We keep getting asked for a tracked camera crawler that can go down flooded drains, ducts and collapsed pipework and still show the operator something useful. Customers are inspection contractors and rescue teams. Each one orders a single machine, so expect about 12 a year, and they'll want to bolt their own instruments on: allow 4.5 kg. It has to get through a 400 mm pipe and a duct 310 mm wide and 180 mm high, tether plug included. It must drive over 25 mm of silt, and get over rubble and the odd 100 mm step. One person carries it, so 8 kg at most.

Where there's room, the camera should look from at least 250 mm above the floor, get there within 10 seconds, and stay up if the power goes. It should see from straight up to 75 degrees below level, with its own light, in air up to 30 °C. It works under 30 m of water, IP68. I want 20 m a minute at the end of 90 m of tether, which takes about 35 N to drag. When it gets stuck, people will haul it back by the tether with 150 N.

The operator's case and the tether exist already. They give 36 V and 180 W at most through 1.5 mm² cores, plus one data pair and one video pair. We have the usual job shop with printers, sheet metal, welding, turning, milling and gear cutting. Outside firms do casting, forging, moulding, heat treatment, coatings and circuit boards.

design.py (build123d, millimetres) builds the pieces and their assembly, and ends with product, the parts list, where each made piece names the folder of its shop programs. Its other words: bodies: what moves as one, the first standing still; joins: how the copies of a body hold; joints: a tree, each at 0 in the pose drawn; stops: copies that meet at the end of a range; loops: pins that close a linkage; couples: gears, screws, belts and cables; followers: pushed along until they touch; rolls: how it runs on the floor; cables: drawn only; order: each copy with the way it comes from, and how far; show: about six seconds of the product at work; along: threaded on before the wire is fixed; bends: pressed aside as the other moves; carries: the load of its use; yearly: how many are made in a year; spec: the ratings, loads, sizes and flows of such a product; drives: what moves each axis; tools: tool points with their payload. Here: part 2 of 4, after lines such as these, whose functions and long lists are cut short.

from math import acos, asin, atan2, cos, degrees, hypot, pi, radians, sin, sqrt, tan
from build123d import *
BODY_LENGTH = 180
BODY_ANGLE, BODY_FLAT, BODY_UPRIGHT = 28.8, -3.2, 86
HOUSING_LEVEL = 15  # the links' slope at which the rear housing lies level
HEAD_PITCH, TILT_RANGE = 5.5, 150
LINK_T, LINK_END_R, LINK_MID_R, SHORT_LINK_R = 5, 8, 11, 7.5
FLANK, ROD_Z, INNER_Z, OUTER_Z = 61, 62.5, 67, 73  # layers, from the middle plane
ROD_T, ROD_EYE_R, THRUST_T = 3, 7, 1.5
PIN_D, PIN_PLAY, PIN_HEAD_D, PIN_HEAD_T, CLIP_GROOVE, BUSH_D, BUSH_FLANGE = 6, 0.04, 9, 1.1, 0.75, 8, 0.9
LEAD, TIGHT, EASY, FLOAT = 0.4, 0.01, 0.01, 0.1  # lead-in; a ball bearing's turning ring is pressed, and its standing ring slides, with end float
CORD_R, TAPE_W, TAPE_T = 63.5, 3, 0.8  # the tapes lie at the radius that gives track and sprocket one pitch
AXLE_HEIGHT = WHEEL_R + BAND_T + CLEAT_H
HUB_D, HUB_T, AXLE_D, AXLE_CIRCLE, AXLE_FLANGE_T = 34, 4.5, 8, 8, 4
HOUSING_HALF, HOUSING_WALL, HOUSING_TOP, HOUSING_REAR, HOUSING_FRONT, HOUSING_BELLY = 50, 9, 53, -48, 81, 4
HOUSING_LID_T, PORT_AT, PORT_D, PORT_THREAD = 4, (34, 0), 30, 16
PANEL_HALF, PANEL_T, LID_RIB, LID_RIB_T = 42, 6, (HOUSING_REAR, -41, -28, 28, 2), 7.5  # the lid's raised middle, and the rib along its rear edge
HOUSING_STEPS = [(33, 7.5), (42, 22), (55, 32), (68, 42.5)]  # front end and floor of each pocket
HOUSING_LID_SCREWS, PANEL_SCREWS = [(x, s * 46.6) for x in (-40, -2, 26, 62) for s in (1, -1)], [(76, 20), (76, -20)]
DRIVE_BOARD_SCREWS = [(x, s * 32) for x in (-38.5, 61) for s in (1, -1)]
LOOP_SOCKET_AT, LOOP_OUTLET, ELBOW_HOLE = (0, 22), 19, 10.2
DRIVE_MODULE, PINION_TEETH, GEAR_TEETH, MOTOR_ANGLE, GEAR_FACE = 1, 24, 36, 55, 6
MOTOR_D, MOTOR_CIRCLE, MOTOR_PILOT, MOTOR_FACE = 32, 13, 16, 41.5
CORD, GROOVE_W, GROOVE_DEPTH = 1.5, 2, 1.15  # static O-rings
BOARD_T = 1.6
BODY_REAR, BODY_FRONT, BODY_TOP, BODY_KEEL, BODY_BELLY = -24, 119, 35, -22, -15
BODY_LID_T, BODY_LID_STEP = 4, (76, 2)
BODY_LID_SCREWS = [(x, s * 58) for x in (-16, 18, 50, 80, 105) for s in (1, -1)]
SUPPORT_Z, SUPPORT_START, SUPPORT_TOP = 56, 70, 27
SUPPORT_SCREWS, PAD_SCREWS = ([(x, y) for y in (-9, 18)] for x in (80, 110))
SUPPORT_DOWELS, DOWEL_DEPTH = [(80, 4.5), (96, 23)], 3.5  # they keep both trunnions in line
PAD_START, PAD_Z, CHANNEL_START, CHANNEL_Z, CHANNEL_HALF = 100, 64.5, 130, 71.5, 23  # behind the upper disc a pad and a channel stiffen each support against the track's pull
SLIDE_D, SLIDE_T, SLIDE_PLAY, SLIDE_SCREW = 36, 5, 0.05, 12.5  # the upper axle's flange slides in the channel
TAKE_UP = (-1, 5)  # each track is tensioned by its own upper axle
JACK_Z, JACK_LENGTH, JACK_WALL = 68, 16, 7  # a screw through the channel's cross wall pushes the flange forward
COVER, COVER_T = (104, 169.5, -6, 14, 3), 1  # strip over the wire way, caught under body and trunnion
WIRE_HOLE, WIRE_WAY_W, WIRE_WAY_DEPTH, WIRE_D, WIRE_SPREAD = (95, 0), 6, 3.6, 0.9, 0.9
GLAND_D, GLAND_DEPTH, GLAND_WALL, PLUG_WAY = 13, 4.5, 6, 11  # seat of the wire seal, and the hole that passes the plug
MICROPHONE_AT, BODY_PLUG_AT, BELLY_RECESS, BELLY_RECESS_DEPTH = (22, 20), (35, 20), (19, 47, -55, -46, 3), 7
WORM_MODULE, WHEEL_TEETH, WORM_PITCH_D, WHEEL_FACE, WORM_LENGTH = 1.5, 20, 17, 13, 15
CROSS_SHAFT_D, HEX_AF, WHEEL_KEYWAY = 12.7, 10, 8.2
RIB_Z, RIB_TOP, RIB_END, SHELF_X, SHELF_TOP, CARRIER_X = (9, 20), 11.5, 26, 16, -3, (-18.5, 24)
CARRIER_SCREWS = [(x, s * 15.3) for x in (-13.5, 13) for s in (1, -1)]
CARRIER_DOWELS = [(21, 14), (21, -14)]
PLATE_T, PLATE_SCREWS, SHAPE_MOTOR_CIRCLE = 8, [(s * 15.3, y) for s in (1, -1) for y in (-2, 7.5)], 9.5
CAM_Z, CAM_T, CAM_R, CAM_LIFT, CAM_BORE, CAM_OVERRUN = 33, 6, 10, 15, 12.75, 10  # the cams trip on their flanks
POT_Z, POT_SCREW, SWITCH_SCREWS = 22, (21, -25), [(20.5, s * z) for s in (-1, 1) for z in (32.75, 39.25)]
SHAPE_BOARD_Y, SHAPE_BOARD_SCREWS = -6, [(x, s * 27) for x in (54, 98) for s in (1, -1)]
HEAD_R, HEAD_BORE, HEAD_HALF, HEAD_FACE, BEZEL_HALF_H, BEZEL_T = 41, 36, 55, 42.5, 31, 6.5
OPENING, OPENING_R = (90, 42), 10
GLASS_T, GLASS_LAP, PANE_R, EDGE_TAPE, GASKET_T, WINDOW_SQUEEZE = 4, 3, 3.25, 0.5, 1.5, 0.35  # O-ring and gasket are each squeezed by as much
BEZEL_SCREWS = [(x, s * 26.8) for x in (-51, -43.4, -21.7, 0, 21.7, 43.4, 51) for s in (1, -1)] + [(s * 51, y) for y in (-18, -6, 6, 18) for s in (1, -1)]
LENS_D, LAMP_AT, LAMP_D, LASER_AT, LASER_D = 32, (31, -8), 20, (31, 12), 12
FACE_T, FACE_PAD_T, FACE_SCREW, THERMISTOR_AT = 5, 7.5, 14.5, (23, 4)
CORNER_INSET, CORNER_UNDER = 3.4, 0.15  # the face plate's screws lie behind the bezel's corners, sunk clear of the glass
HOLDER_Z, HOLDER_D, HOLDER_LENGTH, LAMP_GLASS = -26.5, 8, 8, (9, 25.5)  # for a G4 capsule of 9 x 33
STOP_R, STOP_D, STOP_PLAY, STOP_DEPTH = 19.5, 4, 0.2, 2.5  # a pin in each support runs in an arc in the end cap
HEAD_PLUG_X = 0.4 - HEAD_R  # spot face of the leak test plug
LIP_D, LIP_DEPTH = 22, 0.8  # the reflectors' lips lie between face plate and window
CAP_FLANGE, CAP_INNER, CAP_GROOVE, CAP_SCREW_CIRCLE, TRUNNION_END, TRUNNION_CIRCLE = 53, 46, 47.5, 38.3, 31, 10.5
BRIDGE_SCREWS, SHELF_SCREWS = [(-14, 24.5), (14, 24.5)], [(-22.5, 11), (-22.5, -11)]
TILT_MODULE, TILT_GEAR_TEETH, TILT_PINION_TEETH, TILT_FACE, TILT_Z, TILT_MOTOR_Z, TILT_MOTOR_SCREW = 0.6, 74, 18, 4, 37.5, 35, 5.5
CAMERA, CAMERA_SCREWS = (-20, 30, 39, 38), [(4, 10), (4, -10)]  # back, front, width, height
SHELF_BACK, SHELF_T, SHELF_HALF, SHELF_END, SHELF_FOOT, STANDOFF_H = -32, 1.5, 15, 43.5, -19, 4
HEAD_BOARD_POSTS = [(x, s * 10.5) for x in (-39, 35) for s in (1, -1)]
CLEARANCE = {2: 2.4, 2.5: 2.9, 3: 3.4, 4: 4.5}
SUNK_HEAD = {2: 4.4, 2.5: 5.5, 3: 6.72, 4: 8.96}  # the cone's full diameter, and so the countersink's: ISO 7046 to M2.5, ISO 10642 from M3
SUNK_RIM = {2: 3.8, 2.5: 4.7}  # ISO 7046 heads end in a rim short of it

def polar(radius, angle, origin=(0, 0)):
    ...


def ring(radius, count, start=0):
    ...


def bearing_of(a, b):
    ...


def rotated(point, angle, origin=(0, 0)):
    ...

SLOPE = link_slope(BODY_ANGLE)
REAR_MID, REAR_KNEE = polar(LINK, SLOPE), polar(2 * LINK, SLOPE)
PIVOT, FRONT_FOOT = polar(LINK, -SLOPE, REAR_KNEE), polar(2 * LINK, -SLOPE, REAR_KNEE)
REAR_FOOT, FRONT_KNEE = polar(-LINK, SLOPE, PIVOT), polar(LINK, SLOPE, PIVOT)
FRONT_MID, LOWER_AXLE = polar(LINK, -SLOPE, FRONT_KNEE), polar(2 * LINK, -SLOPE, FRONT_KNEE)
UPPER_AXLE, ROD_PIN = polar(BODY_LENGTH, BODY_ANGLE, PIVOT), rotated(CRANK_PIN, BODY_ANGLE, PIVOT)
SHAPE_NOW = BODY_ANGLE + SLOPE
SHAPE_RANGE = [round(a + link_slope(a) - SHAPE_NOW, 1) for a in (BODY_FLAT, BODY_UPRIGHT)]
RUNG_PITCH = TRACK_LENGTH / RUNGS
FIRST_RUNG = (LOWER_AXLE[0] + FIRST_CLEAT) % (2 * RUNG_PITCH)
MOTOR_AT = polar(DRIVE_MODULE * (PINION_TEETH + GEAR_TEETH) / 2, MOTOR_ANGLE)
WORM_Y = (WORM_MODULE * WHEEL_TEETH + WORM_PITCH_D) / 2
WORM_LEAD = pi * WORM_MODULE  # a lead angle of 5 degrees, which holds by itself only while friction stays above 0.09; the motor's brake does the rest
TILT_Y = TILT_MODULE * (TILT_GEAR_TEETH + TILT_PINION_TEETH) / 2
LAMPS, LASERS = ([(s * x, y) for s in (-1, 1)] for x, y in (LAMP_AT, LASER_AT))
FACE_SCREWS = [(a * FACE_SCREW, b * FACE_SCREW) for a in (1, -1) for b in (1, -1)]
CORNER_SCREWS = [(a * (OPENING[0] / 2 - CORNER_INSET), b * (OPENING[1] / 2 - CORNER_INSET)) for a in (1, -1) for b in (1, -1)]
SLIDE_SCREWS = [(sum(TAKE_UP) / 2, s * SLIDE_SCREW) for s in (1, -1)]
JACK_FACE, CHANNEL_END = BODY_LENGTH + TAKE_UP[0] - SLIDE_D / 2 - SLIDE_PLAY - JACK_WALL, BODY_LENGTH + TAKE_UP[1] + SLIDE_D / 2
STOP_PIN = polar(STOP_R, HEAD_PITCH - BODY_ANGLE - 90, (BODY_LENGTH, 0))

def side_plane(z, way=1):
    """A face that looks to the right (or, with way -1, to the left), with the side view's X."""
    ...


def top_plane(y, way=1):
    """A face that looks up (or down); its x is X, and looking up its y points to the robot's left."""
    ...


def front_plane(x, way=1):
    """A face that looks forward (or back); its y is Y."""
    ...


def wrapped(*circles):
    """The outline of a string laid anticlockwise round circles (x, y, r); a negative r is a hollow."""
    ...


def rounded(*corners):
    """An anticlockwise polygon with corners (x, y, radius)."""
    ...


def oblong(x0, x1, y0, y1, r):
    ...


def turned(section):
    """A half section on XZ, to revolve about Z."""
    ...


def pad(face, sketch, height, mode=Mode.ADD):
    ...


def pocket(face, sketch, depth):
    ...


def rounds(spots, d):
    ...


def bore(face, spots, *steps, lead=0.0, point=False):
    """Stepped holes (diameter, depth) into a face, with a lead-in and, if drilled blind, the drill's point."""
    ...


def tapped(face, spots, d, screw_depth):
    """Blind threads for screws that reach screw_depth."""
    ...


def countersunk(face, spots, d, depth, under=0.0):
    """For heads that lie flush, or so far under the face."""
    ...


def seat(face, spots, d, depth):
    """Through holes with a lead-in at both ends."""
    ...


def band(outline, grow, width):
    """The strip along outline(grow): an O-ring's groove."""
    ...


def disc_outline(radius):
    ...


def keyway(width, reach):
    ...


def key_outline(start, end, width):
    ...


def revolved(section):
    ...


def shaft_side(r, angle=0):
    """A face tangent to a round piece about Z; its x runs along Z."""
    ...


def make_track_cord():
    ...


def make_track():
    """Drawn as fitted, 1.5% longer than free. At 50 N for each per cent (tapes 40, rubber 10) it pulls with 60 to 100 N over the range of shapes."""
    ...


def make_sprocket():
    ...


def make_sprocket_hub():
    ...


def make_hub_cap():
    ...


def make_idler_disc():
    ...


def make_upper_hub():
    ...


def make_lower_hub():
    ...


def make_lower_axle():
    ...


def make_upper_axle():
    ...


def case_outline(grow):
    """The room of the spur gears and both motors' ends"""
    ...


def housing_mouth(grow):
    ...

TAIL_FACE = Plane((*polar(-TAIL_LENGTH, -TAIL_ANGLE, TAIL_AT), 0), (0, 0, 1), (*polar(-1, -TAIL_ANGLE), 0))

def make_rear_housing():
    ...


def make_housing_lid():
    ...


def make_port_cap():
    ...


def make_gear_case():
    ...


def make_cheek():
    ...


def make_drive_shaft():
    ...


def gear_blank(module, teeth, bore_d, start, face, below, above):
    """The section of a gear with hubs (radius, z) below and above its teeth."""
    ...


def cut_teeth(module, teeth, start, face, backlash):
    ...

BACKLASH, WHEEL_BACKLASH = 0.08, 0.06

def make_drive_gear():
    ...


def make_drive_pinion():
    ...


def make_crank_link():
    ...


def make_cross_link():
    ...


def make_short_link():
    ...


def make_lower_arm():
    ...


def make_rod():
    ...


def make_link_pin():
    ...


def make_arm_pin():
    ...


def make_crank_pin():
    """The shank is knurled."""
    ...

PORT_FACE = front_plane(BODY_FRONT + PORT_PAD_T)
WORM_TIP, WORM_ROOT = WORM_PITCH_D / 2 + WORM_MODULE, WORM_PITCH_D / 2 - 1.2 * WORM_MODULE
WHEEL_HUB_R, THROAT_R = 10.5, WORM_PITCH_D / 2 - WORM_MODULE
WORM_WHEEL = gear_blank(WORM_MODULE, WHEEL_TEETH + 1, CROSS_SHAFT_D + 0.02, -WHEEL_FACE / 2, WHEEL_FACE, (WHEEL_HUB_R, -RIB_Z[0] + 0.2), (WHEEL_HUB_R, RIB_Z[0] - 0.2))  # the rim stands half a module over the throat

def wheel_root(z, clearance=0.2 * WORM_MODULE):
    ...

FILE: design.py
def wheel_gap(z):
    """A gap of the worm wheel in the plane z: what a hob of the worm's own form cuts while the wheel rolls on."""
    pitch = WORM_MODULE * WHEEL_TEETH / 2

    def hob(x, s):
        r = hypot(WORM_Y - x, z)
        return WORM_LEAD * asin(z / r) / (2 * pi) + s * (WORM_LEAD / 4 + WHEEL_BACKLASH / 2 + (WORM_PITCH_D / 2 - r) * tan(radians(20)))

    def flank(x, s):
        touch = (pitch - x) * 0.002 / (hob(x + 0.001, s) - hob(x - 0.001, s))
        return rotated((x, touch), degrees((hob(x, s) - touch) / pitch))

    start, end = wheel_root(z, 0.1), pitch + 1.25 * WORM_MODULE
    with BuildSketch(side_plane(z)) as gap:
        with BuildLine():
            near, far = (Spline(*[flank(start + (end - start) * k / 4, s) for k in range(5)]) for s in (-1, 1))
            Polyline(near @ 0, *[(wheel_root(z), hob(start, s)) for s in (-1, 1)], far @ 0)
            Line(near @ 1, far @ 1)
        make_face()
    return gap.sketch


def make_worm_wheel():
    """A stock wheel, throated so that its teeth bear along lines."""
    with BuildPart() as gap:
        loft([wheel_gap(k * (WHEEL_FACE / 2 + 0.1) / 3) for k in range(-3, 4)])
    with BuildPart() as wheel:
        revolve(turned(WORM_WHEEL), Axis.Z)
        Torus(WORM_Y, THROAT_R, mode=Mode.SUBTRACT)
        with PolarLocations(0, WHEEL_TEETH, 180 / WHEEL_TEETH):
            add(gap.part, mode=Mode.SUBTRACT)
        pad(side_plane(-RIB_Z[0]), keyway(4, WHEEL_KEYWAY), 2 * RIB_Z[0], Mode.SUBTRACT)  # DIN 6885, 4 x 4
    return wheel.part


# The worm runs in two needle bearings, between two ball thrust bearings. The stack is measured, and a shim pack (0.2 to 0.8, in steps of 0.05) leaves it 0.03 to 0.08 of float.
# A cross pin in the gearhead's shaft drives it in a slot, which lets it slide 0.8 either way: no thrust reaches the gearhead.
TIP_JOURNAL, WORM_JOURNAL, WORM_ENDS, WORM_SHOULDER, WORM_NECK_R = 6, 8, (-18.3, 30.2), 16.5, 6.6
THRUST_H, THRUST_FLOAT, SHIM_T, SHAPE_SHAFT_D, SHAPE_SHAFT_LENGTH, WORM_BORE = 5, 0.05, 0.5, 5, 22.5, 5.1
WORM_PIN_AT, WORM_PIN_D, WORM_PIN_LENGTH, WORM_SLIDE = 12.5, 2, 12, 0.8
WORM_BORE_DEPTH = WORM_ENDS[1] - (CARRIER_X[1] + PLATE_T - SHAPE_SHAFT_LENGTH) + 1
WORM_GAP_ROOT = WORM_LEAD / 2 + 0.02 - 2.4 * WORM_MODULE * tan(radians(20))
KEY_ANGLE = SHAPE_NOW + SHAPE_RANGE[1]  # in line with the slot in the left cam
WORM_START = WORM_LEAD * ((90 - SHAPE_RANGE[1]) * WHEEL_TEETH / 360 - 3.75)  # a tooth stands in the worm's gap


def worm_section(stock=0.0):
    tip, journal, half = TIP_JOURNAL / 2 - 0.002 + stock, WORM_JOURNAL / 2 - 0.002 + stock, WORM_LENGTH / 2
    return [(0, WORM_ENDS[0]), (tip, WORM_ENDS[0], LEAD + stock), (tip, -half), (WORM_TIP, -half, 1.5), (WORM_TIP, half, 1.5), (WORM_NECK_R, half), (WORM_NECK_R, WORM_SHOULDER),
            (journal, WORM_SHOULDER), (journal, WORM_ENDS[1], LEAD + stock), (0, WORM_ENDS[1])]


def worm_slot():
    half = WORM_PIN_D / 2 + 0.05
    return oblong(WORM_PIN_AT - WORM_SLIDE - half, WORM_PIN_AT + WORM_SLIDE + half, -half, half, 0.9)


def make_worm():
    flank = (WORM_TIP + 0.5 - WORM_ROOT) * tan(radians(20))
    gap = turned([(WORM_ROOT, -WORM_GAP_ROOT / 2), (WORM_TIP + 0.5, -WORM_GAP_ROOT / 2 - flank), (WORM_TIP + 0.5, WORM_GAP_ROOT / 2 + flank), (WORM_ROOT, WORM_GAP_ROOT / 2)])
    with BuildPart() as one_turn:
        sweep(gap, Edge.make_helix(WORM_LEAD, WORM_LEAD, WORM_ROOT), is_frenet=True)
    with BuildPart() as worm:
        revolve(turned(worm_section()), Axis.Z)
        for k in range(5):
            add(Pos(0, 0, WORM_START + k * WORM_LEAD) * one_turn.part, mode=Mode.SUBTRACT)
        bore(side_plane(WORM_ENDS[1]), [(0, 0)], (WORM_BORE, WORM_BORE_DEPTH), point=True)
        pocket(shaft_side(WORM_NECK_R, 90), worm_slot(), 2 * WORM_NECK_R)
    return worm.part


CARRIER_HALF, CARRIER_TOP, CARRIER_SEAT, CARRIER_WALL, CARRIER_BORE = 19.5, BODY_TOP - 0.3, 16.5, 12.2, 20.5
CARRIER_WINDOW, CARRIER_RELIEF, RELIEF_DEPTH = (-10.5, 19.5, -7, 7, 3.5), (-15, 15, -7.5, 7.5, 2.5), 4
TIP_SEAT, PLATE_SPIGOT, PLATE_PILOT, PLATE_SCREW_SEAT = -WORM_LENGTH / 2 - THRUST_H, 3, (13, 1.7), 2.1
WORM_SEAT = WORM_SHOULDER + THRUST_H + THRUST_FLOAT + SHIM_T


def make_worm_carrier():
    top, under, end = top_plane(CARRIER_TOP), top_plane(RIB_TOP, -1), front_plane(CARRIER_X[1])
    with BuildPart() as carrier:
        extrude(oblong(*CARRIER_X, RIB_TOP, CARRIER_TOP, 0), CARRIER_HALF, both=True)
        for s in (1, -1):
            pocket(top, rounded(*[(x, s * y, r) for x, y, r in [(-30, CARRIER_WALL, 0), (17, CARRIER_WALL, 3.5), (17, 30, 0), (-30, 30, 0)][::s]]), CARRIER_TOP - CARRIER_SEAT)
        bore(end, [(0, WORM_Y)], (CARRIER_BORE, CARRIER_X[1] - CARRIER_WINDOW[0]), (14.1, CARRIER_X[1] - TIP_SEAT), (10 - TIGHT, CARRIER_X[1] - CARRIER_X[0]), lead=0.3)  # F6-14M and HK0606
        pocket(under, oblong(*CARRIER_RELIEF), RELIEF_DEPTH)
        pocket(top, oblong(*CARRIER_WINDOW), CARRIER_TOP - RIB_TOP)
        bore(top_plane(CARRIER_SEAT), CARRIER_SCREWS, (CLEARANCE[3], CARRIER_SEAT - RIB_TOP))
        bore(under, CARRIER_DOWELS, (3.02, 4.5), point=True)
        tapped(end, [(x, WORM_Y + y) for x, y in PLATE_SCREWS], 3, 4)
    return carrier.part


def make_motor_plate():
    inner, through = side_plane(-PLATE_SPIGOT, -1), PLATE_SPIGOT + PLATE_T
    with BuildPart() as plate:
        extrude(oblong(-CARRIER_HALF, CARRIER_HALF, WORM_Y - CARRIER_TOP, CARRIER_TOP - WORM_Y, 2), PLATE_T)
        pad(Plane.XY, disc_outline(CARRIER_BORE / 2 - 0.02), -PLATE_SPIGOT)
        bore(inner, [(0, 0)], (16.1, WORM_SEAT - CARRIER_X[1] + PLATE_SPIGOT), (12 - TIGHT, through))  # F8-16M and HK0808
        bore(side_plane(PLATE_T), [(0, 0)], PLATE_PILOT, lead=LEAD)
        bore(side_plane(PLATE_T), PLATE_SCREWS, (CLEARANCE[3], PLATE_T))
        bore(inner, ring(SHAPE_MOTOR_CIRCLE, 4, 45), (4.2, PLATE_SPIGOT + PLATE_SCREW_SEAT), (CLEARANCE[2], through))
    return plate.part


CAM_SCREWS = (170, -45)


def make_limit_cam():
    with BuildPart() as cam:
        extrude(wrapped((0, 0, CAM_R), (*polar(CAM_LIFT - 4, CAM_OVERRUN), 4)), CAM_T)
        seat(side_plane(CAM_T), [(0, 0)], CAM_BORE, CAM_T)
        pad(Plane.XY, keyway(5, WHEEL_KEYWAY), CAM_T, Mode.SUBTRACT)  # lets the wheel's key pass
        for angle in CAM_SCREWS:
            bore(shaft_side(CAM_R + 2, angle), [(CAM_T / 2, 0)], (3, 7))
    return cam.part


def wire_way():
    return wrapped((*WIRE_HOLE, WIRE_WAY_W / 2), (BODY_LENGTH, 0, WIRE_WAY_W / 2))


def cover_outline(grow):
    x0, x1, y0, y1, r = COVER
    return oblong(x0 - grow, x1 + grow, y0 - grow, y1 + grow, r + grow)


def support_outline():
    top, start, heel = SUPPORT_TOP - 0.1, SUPPORT_START + 0.1, BODY_FRONT + 0.2
    return wrapped((start + 2, BODY_BELLY + 2, 2), (126, BODY_BELLY - 12, -12), (BODY_LENGTH, 0, HEAD_R), (heel + 1, HEAD_R - 1, 1), (heel - 3.5, top, -3.5), (heel - 12, top - 3, 3), (start + 6.5, top - 6.5, 6.5))


def on_support(outline):
    with BuildSketch() as sketch:
        add(support_outline())
        add(outline, mode=Mode.INTERSECT)
    return sketch.sketch


def channel_outline():
    """Its upper rib runs back over the front screw; below that the lower arm passes."""
    top = SUPPORT_TOP - 0.1
    return rounded((PAD_START, SLIDE_SCREW, 3), (CHANNEL_START, SLIDE_SCREW, 6.5), (CHANNEL_START, -CHANNEL_HALF, 3), (CHANNEL_END, -CHANNEL_HALF, 3), (CHANNEL_END, CHANNEL_HALF, 3), (JACK_FACE, top, 3), (PAD_START, top, 3))


def channel_rooms():
    """The flange's guide, open forward, and the room of the jack screw, open to the rear."""
    guide = SLIDE_D / 2 + SLIDE_PLAY
    with BuildSketch() as rooms:
        add(wrapped((BODY_LENGTH + TAKE_UP[0], 0, guide), (BODY_LENGTH + HEAD_R, 0, guide)))
        add(oblong(SUPPORT_START, JACK_FACE, -SLIDE_SCREW, SLIDE_SCREW, 6.5))
    return rooms.sketch


def make_right_support():
    plate, seat_z, crest = (z - SUPPORT_Z for z in (FLANK, PAD_Z, CHANNEL_Z))
    inside, outside, on_pad = side_plane(0, -1), side_plane(plate), side_plane(seat_z)
    about_axis = lambda spots: [(BODY_LENGTH + x, y) for x, y in spots]
    with BuildPart() as support:
        extrude(support_outline(), plate)
        pad(Plane.XY, on_support(oblong(PAD_START, CHANNEL_END, -CHANNEL_HALF, CHANNEL_HALF, 3)), seat_z)
        pad(Plane.XY, on_support(channel_outline()), crest)
        pocket(side_plane(crest), channel_rooms(), crest - seat_z)
        pad(Plane.XY, wire_way(), WIRE_WAY_DEPTH, Mode.SUBTRACT)
        pad(Plane.XY, cover_outline(0.3), COVER_T + 0.1, Mode.SUBTRACT)
        bore(inside, [(BODY_LENGTH, 0)], (14, seat_z), lead=LEAD)
        countersunk(outside, SUPPORT_SCREWS, 4, plate)
        bore(side_plane(crest), PAD_SCREWS, (8, crest - plate), (CLEARANCE[4], crest))
        bore(on_pad, about_axis(ring(TRUNNION_CIRCLE, 4, 45)), (6, seat_z - plate), (CLEARANCE[3], seat_z))
        bore(on_pad, about_axis(SLIDE_SCREWS), (4, seat_z))
        bore(outside, SUPPORT_DOWELS, (3.02, plate))
        bore(inside, [(STOP_PIN[0], -STOP_PIN[1])], (STOP_D, plate + 0.5), point=True)
        bore(front_plane(JACK_FACE, -1), [(JACK_Z - SUPPORT_Z, 0)], (3, JACK_WALL + 1))
    return support.part


def make_left_support():
    with BuildPart() as support:
        mirror(make_right_support(), Plane.XY)
    return support.part


def make_wire_cover():
    with BuildPart() as cover:
        extrude(cover_outline(0), COVER_T)
    return cover.part


# A penetrator on the head's leads: each wire is potted by itself, on a ledge; the support lies over it, and the water presses it home
SEAL_GROOVE, SEAL_GROOVE_R, SEAL_LENGTH, POTTING_D, SEAL_LEDGE, LEDGE_R = (-3.2, -1.2), 5.25, 9, 7, -8, 2.5
WIRE_SEAL = [(LEDGE_R, -SEAL_LENGTH), (4.75, -SEAL_LENGTH, 0.3), (4.75, -GLAND_DEPTH), (GLAND_D / 2 - 0.03, -GLAND_DEPTH, 0.3), (GLAND_D / 2 - 0.03, SEAL_GROOVE[0]), (SEAL_GROOVE_R, SEAL_GROOVE[0]), (SEAL_GROOVE_R, SEAL_GROOVE[1]),
             (GLAND_D / 2 - 0.03, SEAL_GROOVE[1]), (GLAND_D / 2 - 0.03, 0, 0.2), (POTTING_D / 2, 0, 0.3), (POTTING_D / 2, SEAL_LEDGE), (LEDGE_R, SEAL_LEDGE)]


def make_wire_seal():
    return revolved(WIRE_SEAL)


# Camera head

HEAD_BEARING_Z, HEAD_SEAL_Z, DISH_Z, HEAD_SEAL = 43, 48.5, 52.5, (16, 24, 4)
SHOULDER_Z, SHOULDER_R, SEAL_CONE = HEAD_BEARING_Z + 5 + FLOAT, 6.9, 2.1  # from the bearing's shoulder a polished cone of 28 degrees opens the seal's lip (DIN 3760)
TRUNNION_TIP = PAD_Z - 1.5
TRUNNION = [(r, z - SUPPORT_Z, *c) for r, z, *c in [(POTTING_D / 2, TRUNNION_END, 0.5), (6 - EASY, TRUNNION_END, LEAD), (6 - EASY, SHOULDER_Z), (SHOULDER_R, SHOULDER_Z), (HEAD_SEAL[0] / 2, SHOULDER_Z + SEAL_CONE),
            (HEAD_SEAL[0] / 2, CAP_FLANGE), (14, CAP_FLANGE, 0.3), (14, SUPPORT_Z), (6.99, SUPPORT_Z), (6.99, TRUNNION_TIP, LEAD), (POTTING_D / 2, TRUNNION_TIP, 0.5)]]
TRUNNION_FLAT, TRUNNION_WIRE = 5.3, (2, 0)


def make_trunnion():
    with BuildPart() as trunnion:
        revolve(turned(TRUNNION), Axis.Z)
        bore(side_plane(0), ring(TRUNNION_CIRCLE, 4, 45), (3, SUPPORT_Z - CAP_FLANGE))
        bore(shaft_side(7, 180), [TRUNNION_WIRE], (3.6, 7))
        pad(shaft_side(TRUNNION_FLAT), oblong(TRUNNION_END - SUPPORT_Z, HEAD_BEARING_Z - 1 - SUPPORT_Z, -5, 5, 0), 2, Mode.SUBTRACT)
    return trunnion.part


def window(grow):
    return oblong(-OPENING[0] / 2 - grow, OPENING[0] / 2 + grow, -OPENING[1] / 2 - grow, OPENING[1] / 2 + grow, OPENING_R + grow)


def pane_outline(grow):
    """Behind the bezel the corners are tighter"""
    return oblong(-OPENING[0] / 2 - grow, OPENING[0] / 2 + grow, -OPENING[1] / 2 - grow, OPENING[1] / 2 + grow, PANE_R + grow)


PANE_GAP = 0.1  # the glass floats between O-ring and gasket
WINDOW_GROOVE, GASKET_Z = CORD - WINDOW_SQUEEZE - PANE_GAP, PANE_GAP + GLASS_T - WINDOW_SQUEEZE


def head_opening():
    return oblong(-42, 42, -OPENING[1] / 2 + 0.7, OPENING[1] / 2 - 0.7, OPENING_R - 0.4)


def make_head_shell():
    face, blend = front_plane(HEAD_FACE), 6.5
    hollow = (sqrt((HEAD_R + blend) ** 2 - (BEZEL_HALF_H + blend) ** 2) + 0.01, BEZEL_HALF_H + blend)
    with BuildPart() as shell:
        extrude(wrapped((0, 0, HEAD_R), (hollow[0], -hollow[1], -blend), (HEAD_FACE, -BEZEL_HALF_H, 0), (HEAD_FACE, BEZEL_HALF_H, 0), (*hollow, -blend)), HEAD_HALF, both=True)
        for way in (1, -1):
            pocket(side_plane(way * HEAD_HALF, way), rounds([(0, 0)], 2 * HEAD_R + 0.6), HEAD_HALF - CAP_FLANGE)
            bore(side_plane(way * CAP_FLANGE, way), [(0, 0)], (2 * HEAD_BORE, CAP_FLANGE), lead=LEAD)
            tapped(side_plane(way * CAP_FLANGE, way), ring(CAP_SCREW_CIRCLE, 6, 30), 2, 4)
        pocket(face, pane_outline(-0.7), FACE_T)
        pocket(face, head_opening(), 16)
        pocket(face, band(pane_outline, 1.3, GROOVE_W), WINDOW_GROOVE)
        tapped(face, BEZEL_SCREWS, 2.5, 4)
        tapped(front_plane(HEAD_FACE - FACE_T), CORNER_SCREWS, 2, 3 + CORNER_UNDER)
        bore(front_plane(-HEAD_R, -1), [(0, 0)], (10, HEAD_R + HEAD_PLUG_X), (4, HEAD_R - HEAD_BORE + 1))
    return shell.part


def make_bezel():
    with BuildPart() as bezel:
        extrude(oblong(-HEAD_HALF, HEAD_HALF, -BEZEL_HALF_H, BEZEL_HALF_H, 2), BEZEL_T)
        pad(Plane.XY, window(0), BEZEL_T, Mode.SUBTRACT)
        chamfer(bezel.faces().sort_by(Axis.Z)[-1].edges(), 0.5)
        pad(Plane.XY, pane_outline(GLASS_LAP + EDGE_TAPE), GASKET_Z + GASKET_T, Mode.SUBTRACT)
        bore(side_plane(BEZEL_T), BEZEL_SCREWS, (2.7, BEZEL_T))
    return bezel.part


def make_window_gasket():
    with BuildPart() as gasket:
        extrude(pane_outline(GLASS_LAP + 0.2), GASKET_T)
        pad(Plane.XY, window(0.3), GASKET_T, Mode.SUBTRACT)
    return gasket.part


def make_face_plate():
    back = Plane((0, 0, -FACE_PAD_T), (-1, 0, 0), (0, 0, -1))
    with BuildPart() as plate:
        pad(Plane.XY, pane_outline(-0.75), -FACE_T)
        pad(Plane.XY, oblong(-18, 18, -OPENING[1] / 2 + 0.75, OPENING[1] / 2 - 0.75, 0), -FACE_PAD_T)
        bore(Plane.XY, [(0, 0)], (LENS_D, FACE_PAD_T), lead=LEAD)
        bore(Plane.XY, LAMPS, (LIP_D, LIP_DEPTH), (LAMP_D, FACE_T))
        bore(Plane.XY, LASERS, (LASER_D, FACE_T), lead=0.3)
        countersunk(Plane.XY, CORNER_SCREWS, 2, FACE_T, CORNER_UNDER)
        tapped(back, FACE_SCREWS, 2, 3)
        bore(back.offset(FACE_T - FACE_PAD_T), [THERMISTOR_AT], (3, 3), point=True)
    return plate.part


REFLECTOR_END, REFLECTOR_NECK, LAMP_ROOM = -31, -19, 10.5
REFLECTOR = [(HOLDER_D / 2, REFLECTOR_END), (5, REFLECTOR_END, 0.3), (5, HOLDER_Z - 2), (6, HOLDER_Z - 1), (6, REFLECTOR_NECK), (LAMP_D / 2 + 0.015, -6), (LAMP_D / 2 + 0.015, -LIP_DEPTH), (LIP_D / 2 - 0.3, -LIP_DEPTH), (LIP_D / 2 - 0.3, -0.2),
             (9.3, -0.2), (8.5, -7), (7, -13), (LAMP_ROOM / 2, REFLECTOR_NECK), (LAMP_ROOM / 2, HOLDER_Z), (HOLDER_D / 2, HOLDER_Z)]


def make_reflector():
    return revolved(REFLECTOR)


END_CAP = [(r, z - CAP_FLANGE, *c) for r, z, *c in [(9, HEAD_BEARING_Z - 1), (13, HEAD_BEARING_Z - 1, LEAD), (13, CAP_INNER), (HEAD_BORE - 0.03, CAP_INNER, 0.6), (HEAD_BORE - 0.03, CAP_GROOVE), (HEAD_BORE - GROOVE_DEPTH, CAP_GROOVE), (HEAD_BORE - GROOVE_DEPTH, CAP_GROOVE + GROOVE_W),
           (HEAD_BORE - 0.03, CAP_GROOVE + GROOVE_W), (HEAD_BORE - 0.03, CAP_FLANGE), (HEAD_R, CAP_FLANGE), (HEAD_R, HEAD_HALF, 0.2), (15, HEAD_HALF), (15, DISH_Z), (HEAD_SEAL[1] / 2, DISH_Z, 0.3), (HEAD_SEAL[1] / 2, HEAD_SEAL_Z), (10.5 - TIGHT / 2, HEAD_SEAL_Z), (10.5 - TIGHT / 2, HEAD_BEARING_Z), (9, HEAD_BEARING_Z)]]
CAP_INSIDE = Plane((0, 0, CAP_INNER - CAP_FLANGE), (-1, 0, 0), (0, 0, -1))


def stop_groove():
    sweep_to = TILT_RANGE - degrees(STOP_PLAY / STOP_R)
    with BuildLine() as path:
        CenterArc((0, 0), STOP_R, -90 - sweep_to, 2 * sweep_to)
    with BuildSketch() as groove:
        SlotArc(path.edge(), STOP_D + 2 * STOP_PLAY)
    return groove.sketch


def make_end_cap():
    with BuildPart() as cap:
        revolve(turned(END_CAP), Axis.Z)
        countersunk(side_plane(HEAD_HALF - CAP_FLANGE), ring(CAP_SCREW_CIRCLE, 6, 30), 2, HEAD_HALF - CAP_FLANGE)
        pocket(side_plane(HEAD_HALF - CAP_FLANGE), stop_groove(), STOP_DEPTH)
        tapped(CAP_INSIDE, BRIDGE_SCREWS + SHELF_SCREWS, 2.5, 5)
    return cap.part


TILT_HUB_R = 8.5
TILT_GEAR = gear_blank(TILT_MODULE, TILT_GEAR_TEETH, 12, 0, TILT_FACE, (TILT_HUB_R, -6), (7.3, HEAD_BEARING_Z - TILT_Z))
TILT_PINION = gear_blank(TILT_MODULE, TILT_PINION_TEETH, 3, 0, TILT_FACE, None, (4, 8))
TILT_GEAR_SCREW, TILT_PINION_SCREW = (-3, 0), (6, 0)


def make_tilt_gear():
    with BuildPart() as gear:
        revolve(turned(TILT_GEAR), Axis.Z)
        cut_teeth(TILT_MODULE, TILT_GEAR_TEETH, 0, TILT_FACE, BACKLASH)
        bore(shaft_side(TILT_HUB_R), [TILT_GEAR_SCREW], (3, 5))
    return gear.part


def make_tilt_pinion():
    with BuildPart() as pinion:
        revolve(turned(TILT_PINION), Axis.Z)
        cut_teeth(TILT_MODULE, TILT_PINION_TEETH, 0, TILT_FACE, BACKLASH)
        bore(shaft_side(4), [TILT_PINION_SCREW], (2, 4))
    return pinion.part


def make_tilt_bridge():
    with BuildPart() as bridge:
        extrude(wrapped((*BRIDGE_SCREWS[0], 3.5), (0, TILT_Y, 7.5), (*BRIDGE_SCREWS[1], 3.5), (0, TILT_Y, 7.5)), 2)
        extrude(rounds(BRIDGE_SCREWS, 7), CAP_INNER - TILT_MOTOR_Z)
        bore(side_plane(CAP_INNER - TILT_MOTOR_Z), BRIDGE_SCREWS, (CLEARANCE[2.5], CAP_INNER - TILT_MOTOR_Z))
        bore(side_plane(2), [(0, TILT_Y)], (5, 2))
        countersunk(side_plane(2), [(s * TILT_MOTOR_SCREW, TILT_Y) for s in (1, -1)], 2, 2)
    return bridge.part


BRACKET_T, BRACKET_LEG, BRACKET_H = 1, 36, 38


def make_camera_bracket():
    inner, outer, web = CAMERA[2] / 2, CAMERA[2] / 2 + BRACKET_T, HEAD_FACE - FACE_PAD_T
    section = rounded((-outer, -BRACKET_LEG, 0), (-inner, -BRACKET_LEG, 0), (-inner, -BRACKET_T, BRACKET_T), (inner, -BRACKET_T, BRACKET_T), (inner, -BRACKET_LEG, 0), (outer, -BRACKET_LEG, 0), (outer, 0, 2 * BRACKET_T), (-outer, 0, 2 * BRACKET_T))
    with BuildPart() as bracket:
        extrude(Plane.XZ * section, BRACKET_H / 2, both=True)
        bore(Plane.XY, [(0, 0)], (LENS_D + 0.4, BRACKET_T))
        bore(Plane.XY, FACE_SCREWS, (CLEARANCE[2], BRACKET_T))
        bore(Plane((outer, 0, -web), (0, 0, 1), (1, 0, 0)), CAMERA_SCREWS, (CLEARANCE[2], 2 * outer))
    return bracket.part


def make_board_shelf():
    """It holds the board against the back of the bore, with its sockets toward the front opening."""
    front, foot = SHELF_BACK + SHELF_T, CAP_INNER - SHELF_T
    section = rounded((SHELF_BACK, -SHELF_END, 0), (front, -SHELF_END, 0), (front, foot, SHELF_T), (SHELF_FOOT, foot, 0), (SHELF_FOOT, CAP_INNER, 0), (SHELF_BACK, CAP_INNER, 2 * SHELF_T))
    with BuildPart() as shelf:
        extrude(top_plane(0) * section, SHELF_HALF, both=True)
        bore(side_plane(-foot), SHELF_SCREWS, (CLEARANCE[2.5], SHELF_T))
        bore(front_plane(front), HEAD_BOARD_POSTS, (4.2, SHELF_T))
    return shelf.part


# Circuit boards

DRIVE_BOARD = [(-42, -36, 2), (-4, -36, 1), (-4, -14, 2), (4, -14, 2), (4, -36, 1), (66, -36, 2), (66, 36, 2), (-42, 36, 2), (-42, 12, 1), (-28, 12, 2), (-28, -12, 2), (-42, -12, 1)]
SHAPE_BOARD = [(46, -43, 2), (108, -43, 2), (108, 43, 2), (46, 43, 2)]
HEAD_BOARD = [(-43, -20, 2), (41, -20, 2), (41, 20, 2), (-43, 20, 2)]
HEAD_BOARD_X = SHELF_BACK + STANDOFF_H
# Sockets: x and y on the board, and the way that the mouth faces; those of the other two boards stand upright
DRIVE_SOCKETS = {"tether": (-25, 0, 180), "right motor": (MOTOR_AT[0], 31, 90), "left motor": (-MOTOR_AT[0], -31, 270), "loop": (0, -10, 270)}
SHAPE_SOCKETS = {"loop": (69, -37), "motor": (103.5, -18), "potentiometer": (64, -24), "right switch": (50.5, -38), "left switch": (50.5, 38), "microphone": (103.5, 18),
                 "head power": (WIRE_HOLE[0], -35), "head link": (WIRE_HOLE[0], 35)}
HEAD_SOCKETS = {"power": (-28, 11.5), "right lights": (-28, -1.5), "camera": (-28, -13), "tilt motor": (27, 14.5), "link": (27, 6), "potentiometer": (27, -2), "left lights": (27, -11.5)}


def bare_board(corners, screws):
    with BuildPart() as board:
        extrude(rounded(*corners), BOARD_T)
        bore(side_plane(BOARD_T), screws, (2.7, BOARD_T))
    return board.part


def make_drive_board():
    return bare_board(DRIVE_BOARD, DRIVE_BOARD_SCREWS)


def make_shape_board():
    return bare_board(SHAPE_BOARD, SHAPE_BOARD_SCREWS)


def make_head_board():
    return bare_board(HEAD_BOARD, HEAD_BOARD_POSTS)


# Standard parts

def hexagon(across_flats):
    with BuildSketch() as sketch:
        RegularPolygon(across_flats / 2, 6, major_radius=False)
    return sketch.sketch


def shank(d, length):
    return [(0, -length), (d / 2, -length, 0.12 * d)]


def make_cap_screw(d, length):
    head, key = {2: (3.8, 1.5), 2.5: (4.5, 2), 3: (5.5, 2.5)}[d]
    with BuildPart() as screw:
        revolve(turned([*shank(d, length), (d / 2, 0), (head / 2, 0), (head / 2, d, 0.1 * d), (0, d)]), Axis.Z)
        pocket(side_plane(d), hexagon(key), 0.55 * d)
    return screw.part

def make_button_screw(d, length):
    head, high, key = {2.5: (4.7, 1.3, 1.5), 3: (5.7, 1.65, 2), 4: (7.6, 2.2, 2.5), 5: (9.5, 2.75, 3)}[d]
    with BuildPart() as screw:
        with BuildSketch(Plane.XZ):
            with BuildLine():
                Polyline((0.24 * head, high), (0, high), (0, -length), (0.38 * d, -length), (d / 2, 0.12 * d - length), (d / 2, 0), (head / 2, 0), (head / 2, 0.15 * high))
                ThreePointArc((head / 2, 0.15 * high), (0.39 * head, 0.68 * high), (0.24 * head, high))
            make_face()
        revolve(axis=Axis.Z)
        pocket(side_plane(high), hexagon(key), 0.65 * high)
    return screw.part


def make_sunk_screw(d, length):
    cone = SUNK_HEAD[d] / 2
    rim = [(SUNK_RIM[d] / 2, SUNK_RIM[d] / 2 - cone), (SUNK_RIM[d] / 2, 0)] if d in SUNK_RIM else [(cone, 0)]
    with BuildPart() as screw:
        revolve(turned([*shank(d, length), (d / 2, d / 2 - cone), *rim, (0, 0)]), Axis.Z)
        pocket(Plane.XY, hexagon(0.62 * d), 0.4 * d)
    return screw.part


def make_hexagon_screw(length):
    """M4."""
    with BuildPart() as screw:
        revolve(turned([*shank(4, length), (2, 0), (3.5, 0), (4.2, 0.5), (4.2, 2.3), (3.5, 2.8), (0, 2.8)]), Axis.Z)
        extrude(side_plane(-length) * hexagon(7), length + 2.8, mode=Mode.INTERSECT)
    return screw.part


def make_set_screw(d, length):
    with BuildPart() as screw:
        revolve(turned([*shank(d, length), (d / 2, 0), (0, 0)]), Axis.Z)
        pocket(Plane.XY, hexagon(d / 2), 0.39 * length)
    return screw.part


def make_ring(inside, outside, height, inner_lead=0.0, outer_lead=0.0):
    """A washer, a shim, or one ring of a ball bearing."""
    edge = lambda d, z, lead: (d / 2, z, lead) if lead else (d / 2, z)
    return revolved([edge(inside, 0, inner_lead), edge(outside, 0, outer_lead), edge(outside, height, outer_lead), edge(inside, height, inner_lead)])


def make_bearing(inside, outside, width):
    split = inside + 0.32 * (outside - inside)
    return make_ring(inside, split, width, inner_lead=0.3), make_ring(split + 0.1, outside, width, outer_lead=0.3)


def make_thrust_bearing(inside, outside):
    """The shaft washer with its cage of balls, standing on z = 0, and the housing washer."""
    return make_ring(inside, outside - 0.2, THRUST_H - 1.7, inner_lead=0.2), revolved([(inside / 2 + 0.1, THRUST_H - 1.65), (outside / 2, THRUST_H - 1.65), (outside / 2, THRUST_H, 0.2), (inside / 2 + 0.1, THRUST_H)])


def make_lip_seal(inside, outside, width, second_lip=True):
    """The open side, toward +z, faces the water, which presses the sealing lip on."""
    r, mid, case = inside / 2, (inside + outside) / 4 - 0.5, outside / 2 - 1.2
    back = [(r, 0), (r, 0.5)] if second_lip else [(r + 0.8, 0)]
    return revolved([(outside / 2, width, 0.3), (outside / 2, 0, 0.3), *back, (r + 0.8, 1.2), (r - 0.1, width - 1.2), (r + 0.8, width - 0.4), (mid, width - 0.4), (mid, 1.5), (case, 1.5), (case, width)])


def make_e_clip(groove, outside):
    with BuildPart() as clip:
        with BuildSketch():
            Circle(outside / 2)
            Circle(groove / 2, mode=Mode.SUBTRACT)
            Polygon((0, 0.42 * groove), (0, -0.42 * groove), (outside, -0.6 * groove), (outside, 0.6 * groove), align=None, mode=Mode.SUBTRACT)
        extrude(amount=0.7)
    return clip.part


def make_circlip():
    """DIN 471 - 12."""
    with BuildPart() as clip:
        with BuildSketch():
            with Locations((-0.4, 0)):
                Circle(7.1)
            with Locations((7.2, 2.2), (7.2, -2.2)):
                Circle(1.7)
                Circle(0.85, mode=Mode.SUBTRACT)
            Circle(5.75, mode=Mode.SUBTRACT)
            add(keyway(1.2, 10), mode=Mode.SUBTRACT)
        extrude(amount=1)
    return clip.part


def make_bush(inside):
    """Flanged polymer bush; the flange lies on z = 0."""
    return revolved([(inside / 2, -LINK_T, 0.3), (inside / 2 + 1.01, -LINK_T, 0.3), (inside / 2 + 1.01, 0), (inside * 0.75 + 1.5, 0), (inside * 0.75 + 1.5, BUSH_FLANGE), (inside / 2, BUSH_FLANGE)])


def make_o_ring(outline, grow):
    """An O-ring laid along outline(grow), resting on z = 0."""
    path = outline(grow).face().outer_wire()
    with BuildPart() as o_ring:
        with BuildSketch(Plane(path @ 0 + Vector(0, 0, CORD / 2), z_dir=path % 0)):
            Circle(CORD / 2)
        sweep(path=Pos(0, 0, CORD / 2) * path)
    return o_ring.part


def make_round_o_ring(inside):
    with BuildPart() as o_ring:
        Torus((inside + CORD) / 2, CORD / 2)
    return o_ring.part


def make_key(width, length):
    with BuildPart() as key:
        extrude(key_outline(0, length, width), width)
    return key.part


def make_dowel(d, length=8):
    return revolved([(0, 0), (d / 2 + 0.005, 0, 0.1 * d), (d / 2 + 0.005, length, 0.1 * d), (0, length)])


def make_standoff():
    return make_ring(2.5, 4.2, STANDOFF_H)


def make_gearmotor(d, head, motor_d, motor, pilot_d, shaft_d, spots, thread):
    """The case; the shaft leaves along +z from the face at z = 0."""
    with BuildPart() as case:
        revolve(turned([(0, -head - motor), (motor_d / 2, -head - motor, 0.8), (motor_d / 2, -head), (d / 2, -head, 0.3), (d / 2, 0, 0.3), (pilot_d / 2 - 0.02, 0), (pilot_d / 2 - 0.02, 1.5, 0.3), (shaft_d / 2 + 0.02, 1.5), (shaft_d / 2 + 0.02, -8), (0, -8)]), Axis.Z)
        bore(Plane.XY, spots, (thread, 2.2 * thread))
    return case.part


def make_motor_shaft(d, length, key=None, flat=None, hole=None):
    with BuildPart() as shaft:
        revolve(turned([(0, -7.95), (d / 2 - 0.01, -7.95), (d / 2 - 0.01, length, 0.3), (0, length)]), Axis.Z)
        if key:
            pad(shaft_side(d / 2 - 1.2), key_outline(*key, 2), 2)
        if flat:
            pad(shaft_side(d / 2 - 0.5), oblong(flat, length, -d, d, 0), 1, Mode.SUBTRACT)
        if hole:
            bore(shaft_side(d / 2), [(hole, 0)], (WORM_PIN_D, d))
    return shaft.part


def make_potentiometer(thickness, screw, foot):
    """Hollow-shaft potentiometer; its torque tab has a foot round the screw."""
    with BuildPart() as case:
        revolve(turned([(8.05, 0), (12.5, 0, 0.5), (12.5, thickness, 0.5), (8.05, thickness)]), Axis.Z)
        if foot:
            extrude(wrapped((*polar(11, bearing_of((0, 0), screw)), 2.5), (*screw, 3)), 1.5)
            extrude(rounds([screw], 6), -foot)
            bore(side_plane(1.5), [screw], (2.7, foot + 1.5))
        else:
            extrude(oblong(11, screw[0] + 3.5, screw[1], screw[1] + 2, 0), thickness)
            bore(top_plane(screw[1] + 2), [(screw[0], -thickness / 2)], (2.7, 2))
    return case.part


def make_potentiometer_rotor(shaft_d, thickness):
    return make_ring(shaft_d - 0.025, 16, thickness, inner_lead=0.3)


def make_limit_switch():
    """Subminiature switch, 12.8 x 6.5 x 5.8, lying on its side with the button toward -x."""
    with BuildPart() as switch:
        extrude(oblong(-5, 1.5, -6.4, 6.4, 0.4), 5.8)
        pad(side_plane(1.45), oblong(-6, -2, -0.65, 0.65, 0), 3, Mode.SUBTRACT)
        bore(side_plane(5.8), [(0, 3.25), (0, -3.25)], (2.1, 5.8))
    return switch.part


def make_switch_button():
    with BuildPart() as button:
        pad(side_plane(1.5), oblong(-6.3, -3, -0.6, 0.6, 0.3), 2.9)
    return button.part


def make_camera():
    back, front, width, height = CAMERA
    with BuildPart() as camera:
        pad(side_plane(back), oblong(-width / 2, width / 2, -height / 2, height / 2, 2), front - back)
        revolve(turned([(0, front), (LENS_D / 2 - 0.1, front), (LENS_D / 2 - 0.1, 40.5, 0.3), (13, 40.5), (12.5, 39), (10.5, 39), (10, 37.5), (8, 37.5), (8, 36), (0, 36)]), Axis.Z)
        for way in (1, -1):
            bore(Plane((way * width / 2, 0, 0), (0, 0, 1), (way, 0, 0)), CAMERA_SCREWS, (2, 4))
    return camera.part


def make_lens():
    with BuildPart() as lens:
        with BuildSketch(Plane.XZ):
            with BuildLine():
                Polyline((0, 2.5), (0, 0), (7.98, 0), (7.98, 1))
                TangentArc((0, 2.5), (7.98, 1), tangent=(1, 0))
            make_face()
        revolve(axis=Axis.Z)
    return lens.part


def make_lamp():
    """G4 halogen capsule, standing on z = 0 with its pins below."""
    r, high = LAMP_GLASS[0] / 2, LAMP_GLASS[1]
    with BuildPart() as lamp:
        revolve(turned([(0, 0), (3.5, 0), (3.5, 6), (r, 8), (r, high - 5), (3, high - 2), (1, high - 1.2), (0.6, high), (0, high)]), Axis.Z)
        extrude(rounds(ring(2, 2), 0.7), -7.5)
    return lamp.part


def make_lamp_socket():
    with BuildPart() as socket:
        revolve(turned([(0, -HOLDER_LENGTH), (HOLDER_D / 2 - 0.02, -HOLDER_LENGTH, 0.3), (HOLDER_D / 2 - 0.02, 0, 0.3), (0, 0)]), Axis.Z)
        bore(Plane.XY, ring(2, 2), (0.7, 7.6))  # G4
    return socket.part


def make_laser():
    return revolved([(0, -24), (LASER_D / 2 - 0.02, -24, 0.4), (LASER_D / 2 - 0.02, -0.5), (4, -0.5), (3, -2.5), (0, -2.5)])


def make_window():
    with BuildPart() as glass:
        extrude(pane_outline(GLASS_LAP), GLASS_T)
    return glass.part


def make_edge_tape():
    """Round the pane's edge, it centres the pane in the bezel."""
    with BuildPart() as tape:
        extrude(band(pane_outline, GLASS_LAP + EDGE_TAPE / 2, EDGE_TAPE), GLASS_T - 1)
    return tape.part


def make_thermistor():
    return revolved([(0, -3), (1.48, -3, 0.3), (1.48, 3, 0.3), (0, 3)])


def make_potting(length, ledge=0):
    """Resin that closes a bore round four single wires, and the hole in its ledge."""
    with BuildPart() as plug:
        extrude(disc_outline(POTTING_D / 2 - 0.02), length)
        if ledge:
            extrude(disc_outline(LEDGE_R - 0.02), -ledge)
        bore(side_plane(length), ring(WIRE_SPREAD * sqrt(2), 4, 45), (WIRE_D + 0.04, length + ledge))
    return plug.part


def make_bulkhead():
    with BuildPart() as socket:
        revolve(turned([(3.5, -12), (6, -12, 0.6), (6, 0), (9, 0), (9, 12), (10, 12, 0.5), (10, 22, 0.5), (7, 22), (7, 10), (0, 10), (0, -2), (3.5, -2)]), Axis.Z)
        extrude(hexagon(22), 6)
    return socket.part


def make_tether_plug():
    return revolved([(0, 10), (6.98, 10, 0.5), (6.98, 22), (10.9, 22), (10.9, 24), (9.5, 24), (9.5, 34), (11.5, 34, 0.6), (11.5, 62, 0.4), (10.5, 62), (10.5, 64), (11.5, 64, 0.4), (11.5, 76, 0.6), (0, 76)])


def make_locking_ring():
    with BuildPart() as sleeve:
        revolve(turned([(10, 13, 0.4), (13.5, 13, 0.8), (13.5, 18), (13, 18), (13, 27), (13.5, 27), (13.5, 32, 0.8), (9.6, 32), (9.6, 24), (11, 24), (11, 21), (10, 21)]), Axis.Z)
        for angle in range(0, 360, 45):
            bore(shaft_side(13, angle), [(22.5, 0)], (3, 1.5))
    return sleeve.part


def make_boot():
    return revolved([(0, 76), (11.5, 76), (11, 82), (4.5, 112), (0, 112)])


def make_elbow():
    """Potted right-angle penetrator; the cable leaves along +x."""
    with BuildPart() as elbow:
        revolve(turned([(3, -9), (5, -9, 0.5), (5, 0), (6.5, 0), (6.5, 11, 2), (0, 11), (0, 1), (3, 1)]), Axis.Z)
        pad(Plane((0, 0, 6), (0, 1, 0), (1, 0, 0)), rounds([(0, 0)], 8), 11)
    return elbow.part


def make_loop_socket():
    with BuildPart() as socket:
        revolve(turned([(3, -9), (5, -9, 0.5), (5, 0), (6, 0), (6, 11, 0.5), (4, 11), (4, 4), (0, 4), (0, 1), (3, 1)]), Axis.Z)
        extrude(hexagon(14), 3)
        bore(Plane.XY.offset(1), [(0, 0)], (6, 1))
    return socket.part


def make_loop_plug():
    """Moulded right-angle plug; the cable leaves along +x."""
    with BuildPart() as plug:
        revolve(turned([(0, 4), (3.98, 4, 0.4), (3.98, 11), (5.4, 11), (5.4, 12), (4.4, 12), (4.4, 14), (6.5, 14), (6.5, LOOP_OUTLET + 5, 2), (0, LOOP_OUTLET + 5)]), Axis.Z)
        pad(Plane((0, 0, LOOP_OUTLET), (0, 1, 0), (1, 0, 0)), rounds([(0, 0)], 8), 11)
    return plug.part


def make_loop_ring():
    return revolved([(6, 5, 0.3), (7.5, 5, 0.5), (7.5, 13.8, 0.5), (4.5, 13.8), (4.5, 12), (5.5, 12), (5.5, 11.2), (6, 11.2)])


def make_elbow_nut():
    with BuildPart() as nut:
        extrude(hexagon(13), 3)
        bore(side_plane(3), [(0, 0)], (10, 3))
    return nut.part


def make_microphone():
    return revolved([(0, -9), (5, -9, 0.5), (5, 0), (6.5, 0), (6.5, 1.8, 0.5), (4.5, 1.8), (4.5, 1), (0, 1)])


# Where the links stand

SIDE = Location(Plane((0, 0, AXLE_HEIGHT), (0, -1, 0), (-1, 0, 0)))
OVER, ABOUT = Rot(180, 0, 0), Rot(0, 180, 0)


def frame(origin, angle=0):
    return SIDE * Pos(*origin) * Rot(0, 0, angle)


HOUSING_ANGLE = SLOPE - HOUSING_LEVEL
HOUSING, BODY, HEAD = frame((0, 0), HOUSING_ANGLE), frame(PIVOT, BODY_ANGLE), frame(UPPER_AXLE, HEAD_PITCH)
CRANK, CROSS, ARM, TRUNNIONS = frame(PIVOT, -SLOPE), frame(PIVOT, SLOPE), frame(LOWER_AXLE, -SLOPE), frame(UPPER_AXLE, BODY_ANGLE)
WALLS, HEAD_ENDS, TAIL = [HOUSING, HOUSING * ABOUT], [HEAD, HEAD * ABOUT], HOUSING * Location(TAIL_FACE)

# The teeth stand in mesh, and the lugs of the tracks in the sprockets' pockets


def meshed(toward, spin, teeth, own):
    return toward + 180 + 180 / own + (toward - spin) * teeth / own


LUG_ANGLE = -90 + degrees((FIRST_RUNG - 8 * RUNG_PITCH) / CORD_R) - HOUSING_ANGLE
SPINS = [LUG_ANGLE, 180 - LUG_ANGLE]
OUTPUTS = [wall * Rot(0, 0, spin) for wall, spin in zip(WALLS, SPINS)]
PINIONS = [wall * Pos(*MOTOR_AT) * Rot(0, 0, meshed(MOTOR_ANGLE, spin, GEAR_TEETH, PINION_TEETH) % (360 / PINION_TEETH) + 225) for wall, spin in zip(WALLS, SPINS)]
WHEEL, WORM_AXIS = CRANK * Rot(0, 0, KEY_ANGLE), BODY * Location(front_plane(0)) * Pos(0, WORM_Y)
TILT_MOTOR = HEAD * Pos(0, TILT_Y, TILT_MOTOR_Z)
TILT_SHAFT = TILT_MOTOR * Rot(0, 0, meshed(90, BODY_ANGLE - HEAD_PITCH, TILT_GEAR_TEETH, TILT_PINION_TEETH) % (360 / TILT_PINION_TEETH) + 80)
CAMS = [BODY * Pos(0, 0, z) * Rot(0, 0, angle) for z, angle in ((CAM_Z, SHAPE_RANGE[0] - 2 * CAM_OVERRUN), (-CAM_Z - CAM_T, SHAPE_RANGE[1]))]
SWITCHES = [BODY * Location(top_plane(SHELF_TOP)) * Pos(SWITCH_SCREWS[0][0], s * (CAM_Z + CAM_T / 2)) for s in (-1, 1)]

if __name__ == "__main__":
    def pair(base, z, spots=((0, 0),), inward=False):
        """Places on the right and then on the left side, with z pointing outward."""
        return [base * Pos(x, y, s * z) * (OVER if (s < 0) != inward else Location()) for s in (1, -1) for x, y in spots]

    def plates(base, z, thickness):
        return [base * Pos(0, 0, z), base * Pos(0, 0, -z - thickness)]

    def on(base, face, spots=((0, 0),)):
        return [base * Location(face) * Pos(*spot) for spot in spots]

    def spread(places, spots, z=0):
        return [place * Pos(x, y, z) for place in places for x, y in spots]

    REAR_TIE, FRONT_TIE, ROD = frame(REAR_MID, -SLOPE), frame(FRONT_FOOT, SLOPE), frame(ROD_PIN, bearing_of(ROD_PIN, FRONT_MID))
    lid, body_lid, face = on(HOUSING, top_plane(HOUSING_TOP))[0], on(BODY, top_plane(BODY_TOP))[0], on(HEAD, front_plane(HEAD_FACE))[0]
    lower_wheels, upper_wheels = pair(frame(LOWER_AXLE, 5), 0), pair(frame(UPPER_AXLE, 30), 0)
    pin_spots = [REAR_MID, REAR_KNEE, REAR_FOOT, FRONT_KNEE, FRONT_FOOT]
    at = lambda places, z: [place * Pos(0, 0, z) for place in places]
    lid_screws = lambda front: [body_lid * Pos(x, y, BODY_LID_T + front * BODY_LID_STEP[1]) for x, y in BODY_LID_SCREWS if (x > BODY_LID_STEP[0]) == front]

    track, sprocket, sprocket_hub, hub_cap, disc = make_track(), make_sprocket(), make_sprocket_hub(), make_hub_cap(), make_idler_disc()
    upper_hub, lower_hub, lower_axle, upper_axle, trunnion = make_upper_hub(), make_lower_hub(), make_lower_axle(), make_upper_axle(), make_trunnion()
    gear_case, cheek, drive_shaft, drive_gear, drive_pinion = make_gear_case(), make_cheek(), make_drive_shaft(), make_drive_gear(), make_drive_pinion()
    crank_link, cross_link, short_link, lower_arm, rod = make_crank_link(), make_cross_link(), make_short_link(), make_lower_arm(), make_rod()
    link_pin, arm_pin, crank_pin, limit_cam, end_cap, reflector = make_link_pin(), make_arm_pin(), make_crank_pin(), make_limit_cam(), make_end_cap(), make_reflector()
    b6900, b6901, b6801 = make_bearing(10, 22, 6), make_bearing(12, 24, 6), make_bearing(12, 21, 5)
    tip_thrust, worm_thrust = make_thrust_bearing(TIP_JOURNAL, 14), make_thrust_bearing(WORM_JOURNAL, 16)
    drive_motor, drive_motor_shaft = make_gearmotor(MOTOR_D, 36, 30, 44, MOTOR_PILOT, 6, ring(MOTOR_CIRCLE, 4, MOTOR_ANGLE + 45), 3), make_motor_shaft(6, 20, key=(10, 19))
    button = {size: make_button_screw(*size) for size in [(2.5, 6), (2.5, 10), (3, 6), (3, 8), (3, 12), (3, 20), (4, 6), (4, 8), (4, 10), (5, 8)]}
    sunk = {size: make_sunk_screw(*size) for size in [(2, 5), (2, 6), (2, 8), (2.5, 5), (2.5, 8), (2.5, 10), (4, 10)]}
    cap = {size: make_cap_screw(*size) for size in [(2, 4), (2, 10), (2.5, 6), (2.5, 10), (2.5, 16), (3, 10), (3, 12), (3, JACK_LENGTH)]}
    set_screw, dowel, bush, pivot_bush, key = make_set_screw(3, 4), make_dowel(3), make_bush(PIN_D), make_bush(AXLE_D), make_key(3, 10)
    pin_clip, pivot_clip, circlip, thrust = make_e_clip(5, 11), make_e_clip(6, 12), make_circlip(), make_ring(6.2, 12, THRUST_T)
    hub_washer, axle_washer, slide_washer, standoff = make_ring(4.3, 12, 1), make_ring(5.3, 10, 1), make_ring(4.3, 9, 0.8), make_standoff()
    drive_seal, shaft_seal, head_seal = make_lip_seal(12, 22, 7), make_lip_seal(12, 22, 5), make_lip_seal(*HEAD_SEAL, second_lip=False)
    case_o_ring, cap_o_ring, elbow_nut, switch = make_o_ring(case_outline, 2.3), make_round_o_ring(2 * (HEAD_BORE - GROOVE_DEPTH)), make_elbow_nut(), make_limit_switch()
    lamp, lamp_socket, laser, cord, wire_seal, sealing_washer = make_lamp(), make_lamp_socket(), make_laser(), make_track_cord(), make_wire_seal(), make_ring(4.3, 9, 0.8)
    loop_socket = on(HOUSING, top_plane(HOUSING_BELLY, -1), [LOOP_SOCKET_AT])[0] * Rot(0, 0, -90)
    leak_ports = on(BODY, PORT_FACE, [BODY_PLUG_AT]) + on(HEAD, front_plane(HEAD_PLUG_X, -1))

    assembly = Compound(children=[
        HOUSING * make_rear_housing(),  # Rear housing-1
        lid * make_housing_lid(),  # Housing lid-1
        lid * Pos(0, 0, -GROOVE_DEPTH) * make_o_ring(housing_mouth, 2),  # Housing O-ring-1
        *[p * sunk[2.5, 8] for p in spread([lid], HOUSING_LID_SCREWS, HOUSING_LID_T)],  # Housing lid screw
        *[p * sunk[2.5, 10] for p in spread([lid], PANEL_SCREWS, PANEL_T)],  # Panel screw
        lid * Pos(*PORT_AT, PANEL_T) * make_port_cap(),  # Port cap-1
        lid * Pos(*PORT_AT, PANEL_T + GROOVE_DEPTH - CORD / 2) * make_round_o_ring(21.5),  # Port O-ring-1
        *[p * make_drive_board() for p in on(HOUSING, top_plane(HOUSING_STEPS[-1][1]))],  # Drive board
        *[p * button[2.5, 6] for p in on(HOUSING, top_plane(HOUSING_STEPS[-1][1] + BOARD_T), DRIVE_BOARD_SCREWS)],  # Drive board screw
        TAIL * make_bulkhead(),  # Bulkhead connector-1
        TAIL * make_tether_plug(),  # Tether plug-1
        TAIL * make_locking_ring(),  # Locking ring-1
        TAIL * make_boot(),  # Plug boot-1
        loop_socket * make_loop_socket(),  # Loop socket-1
        loop_socket * make_loop_plug(),  # Loop plug-1
        loop_socket * make_loop_ring(),  # Loop ring-1
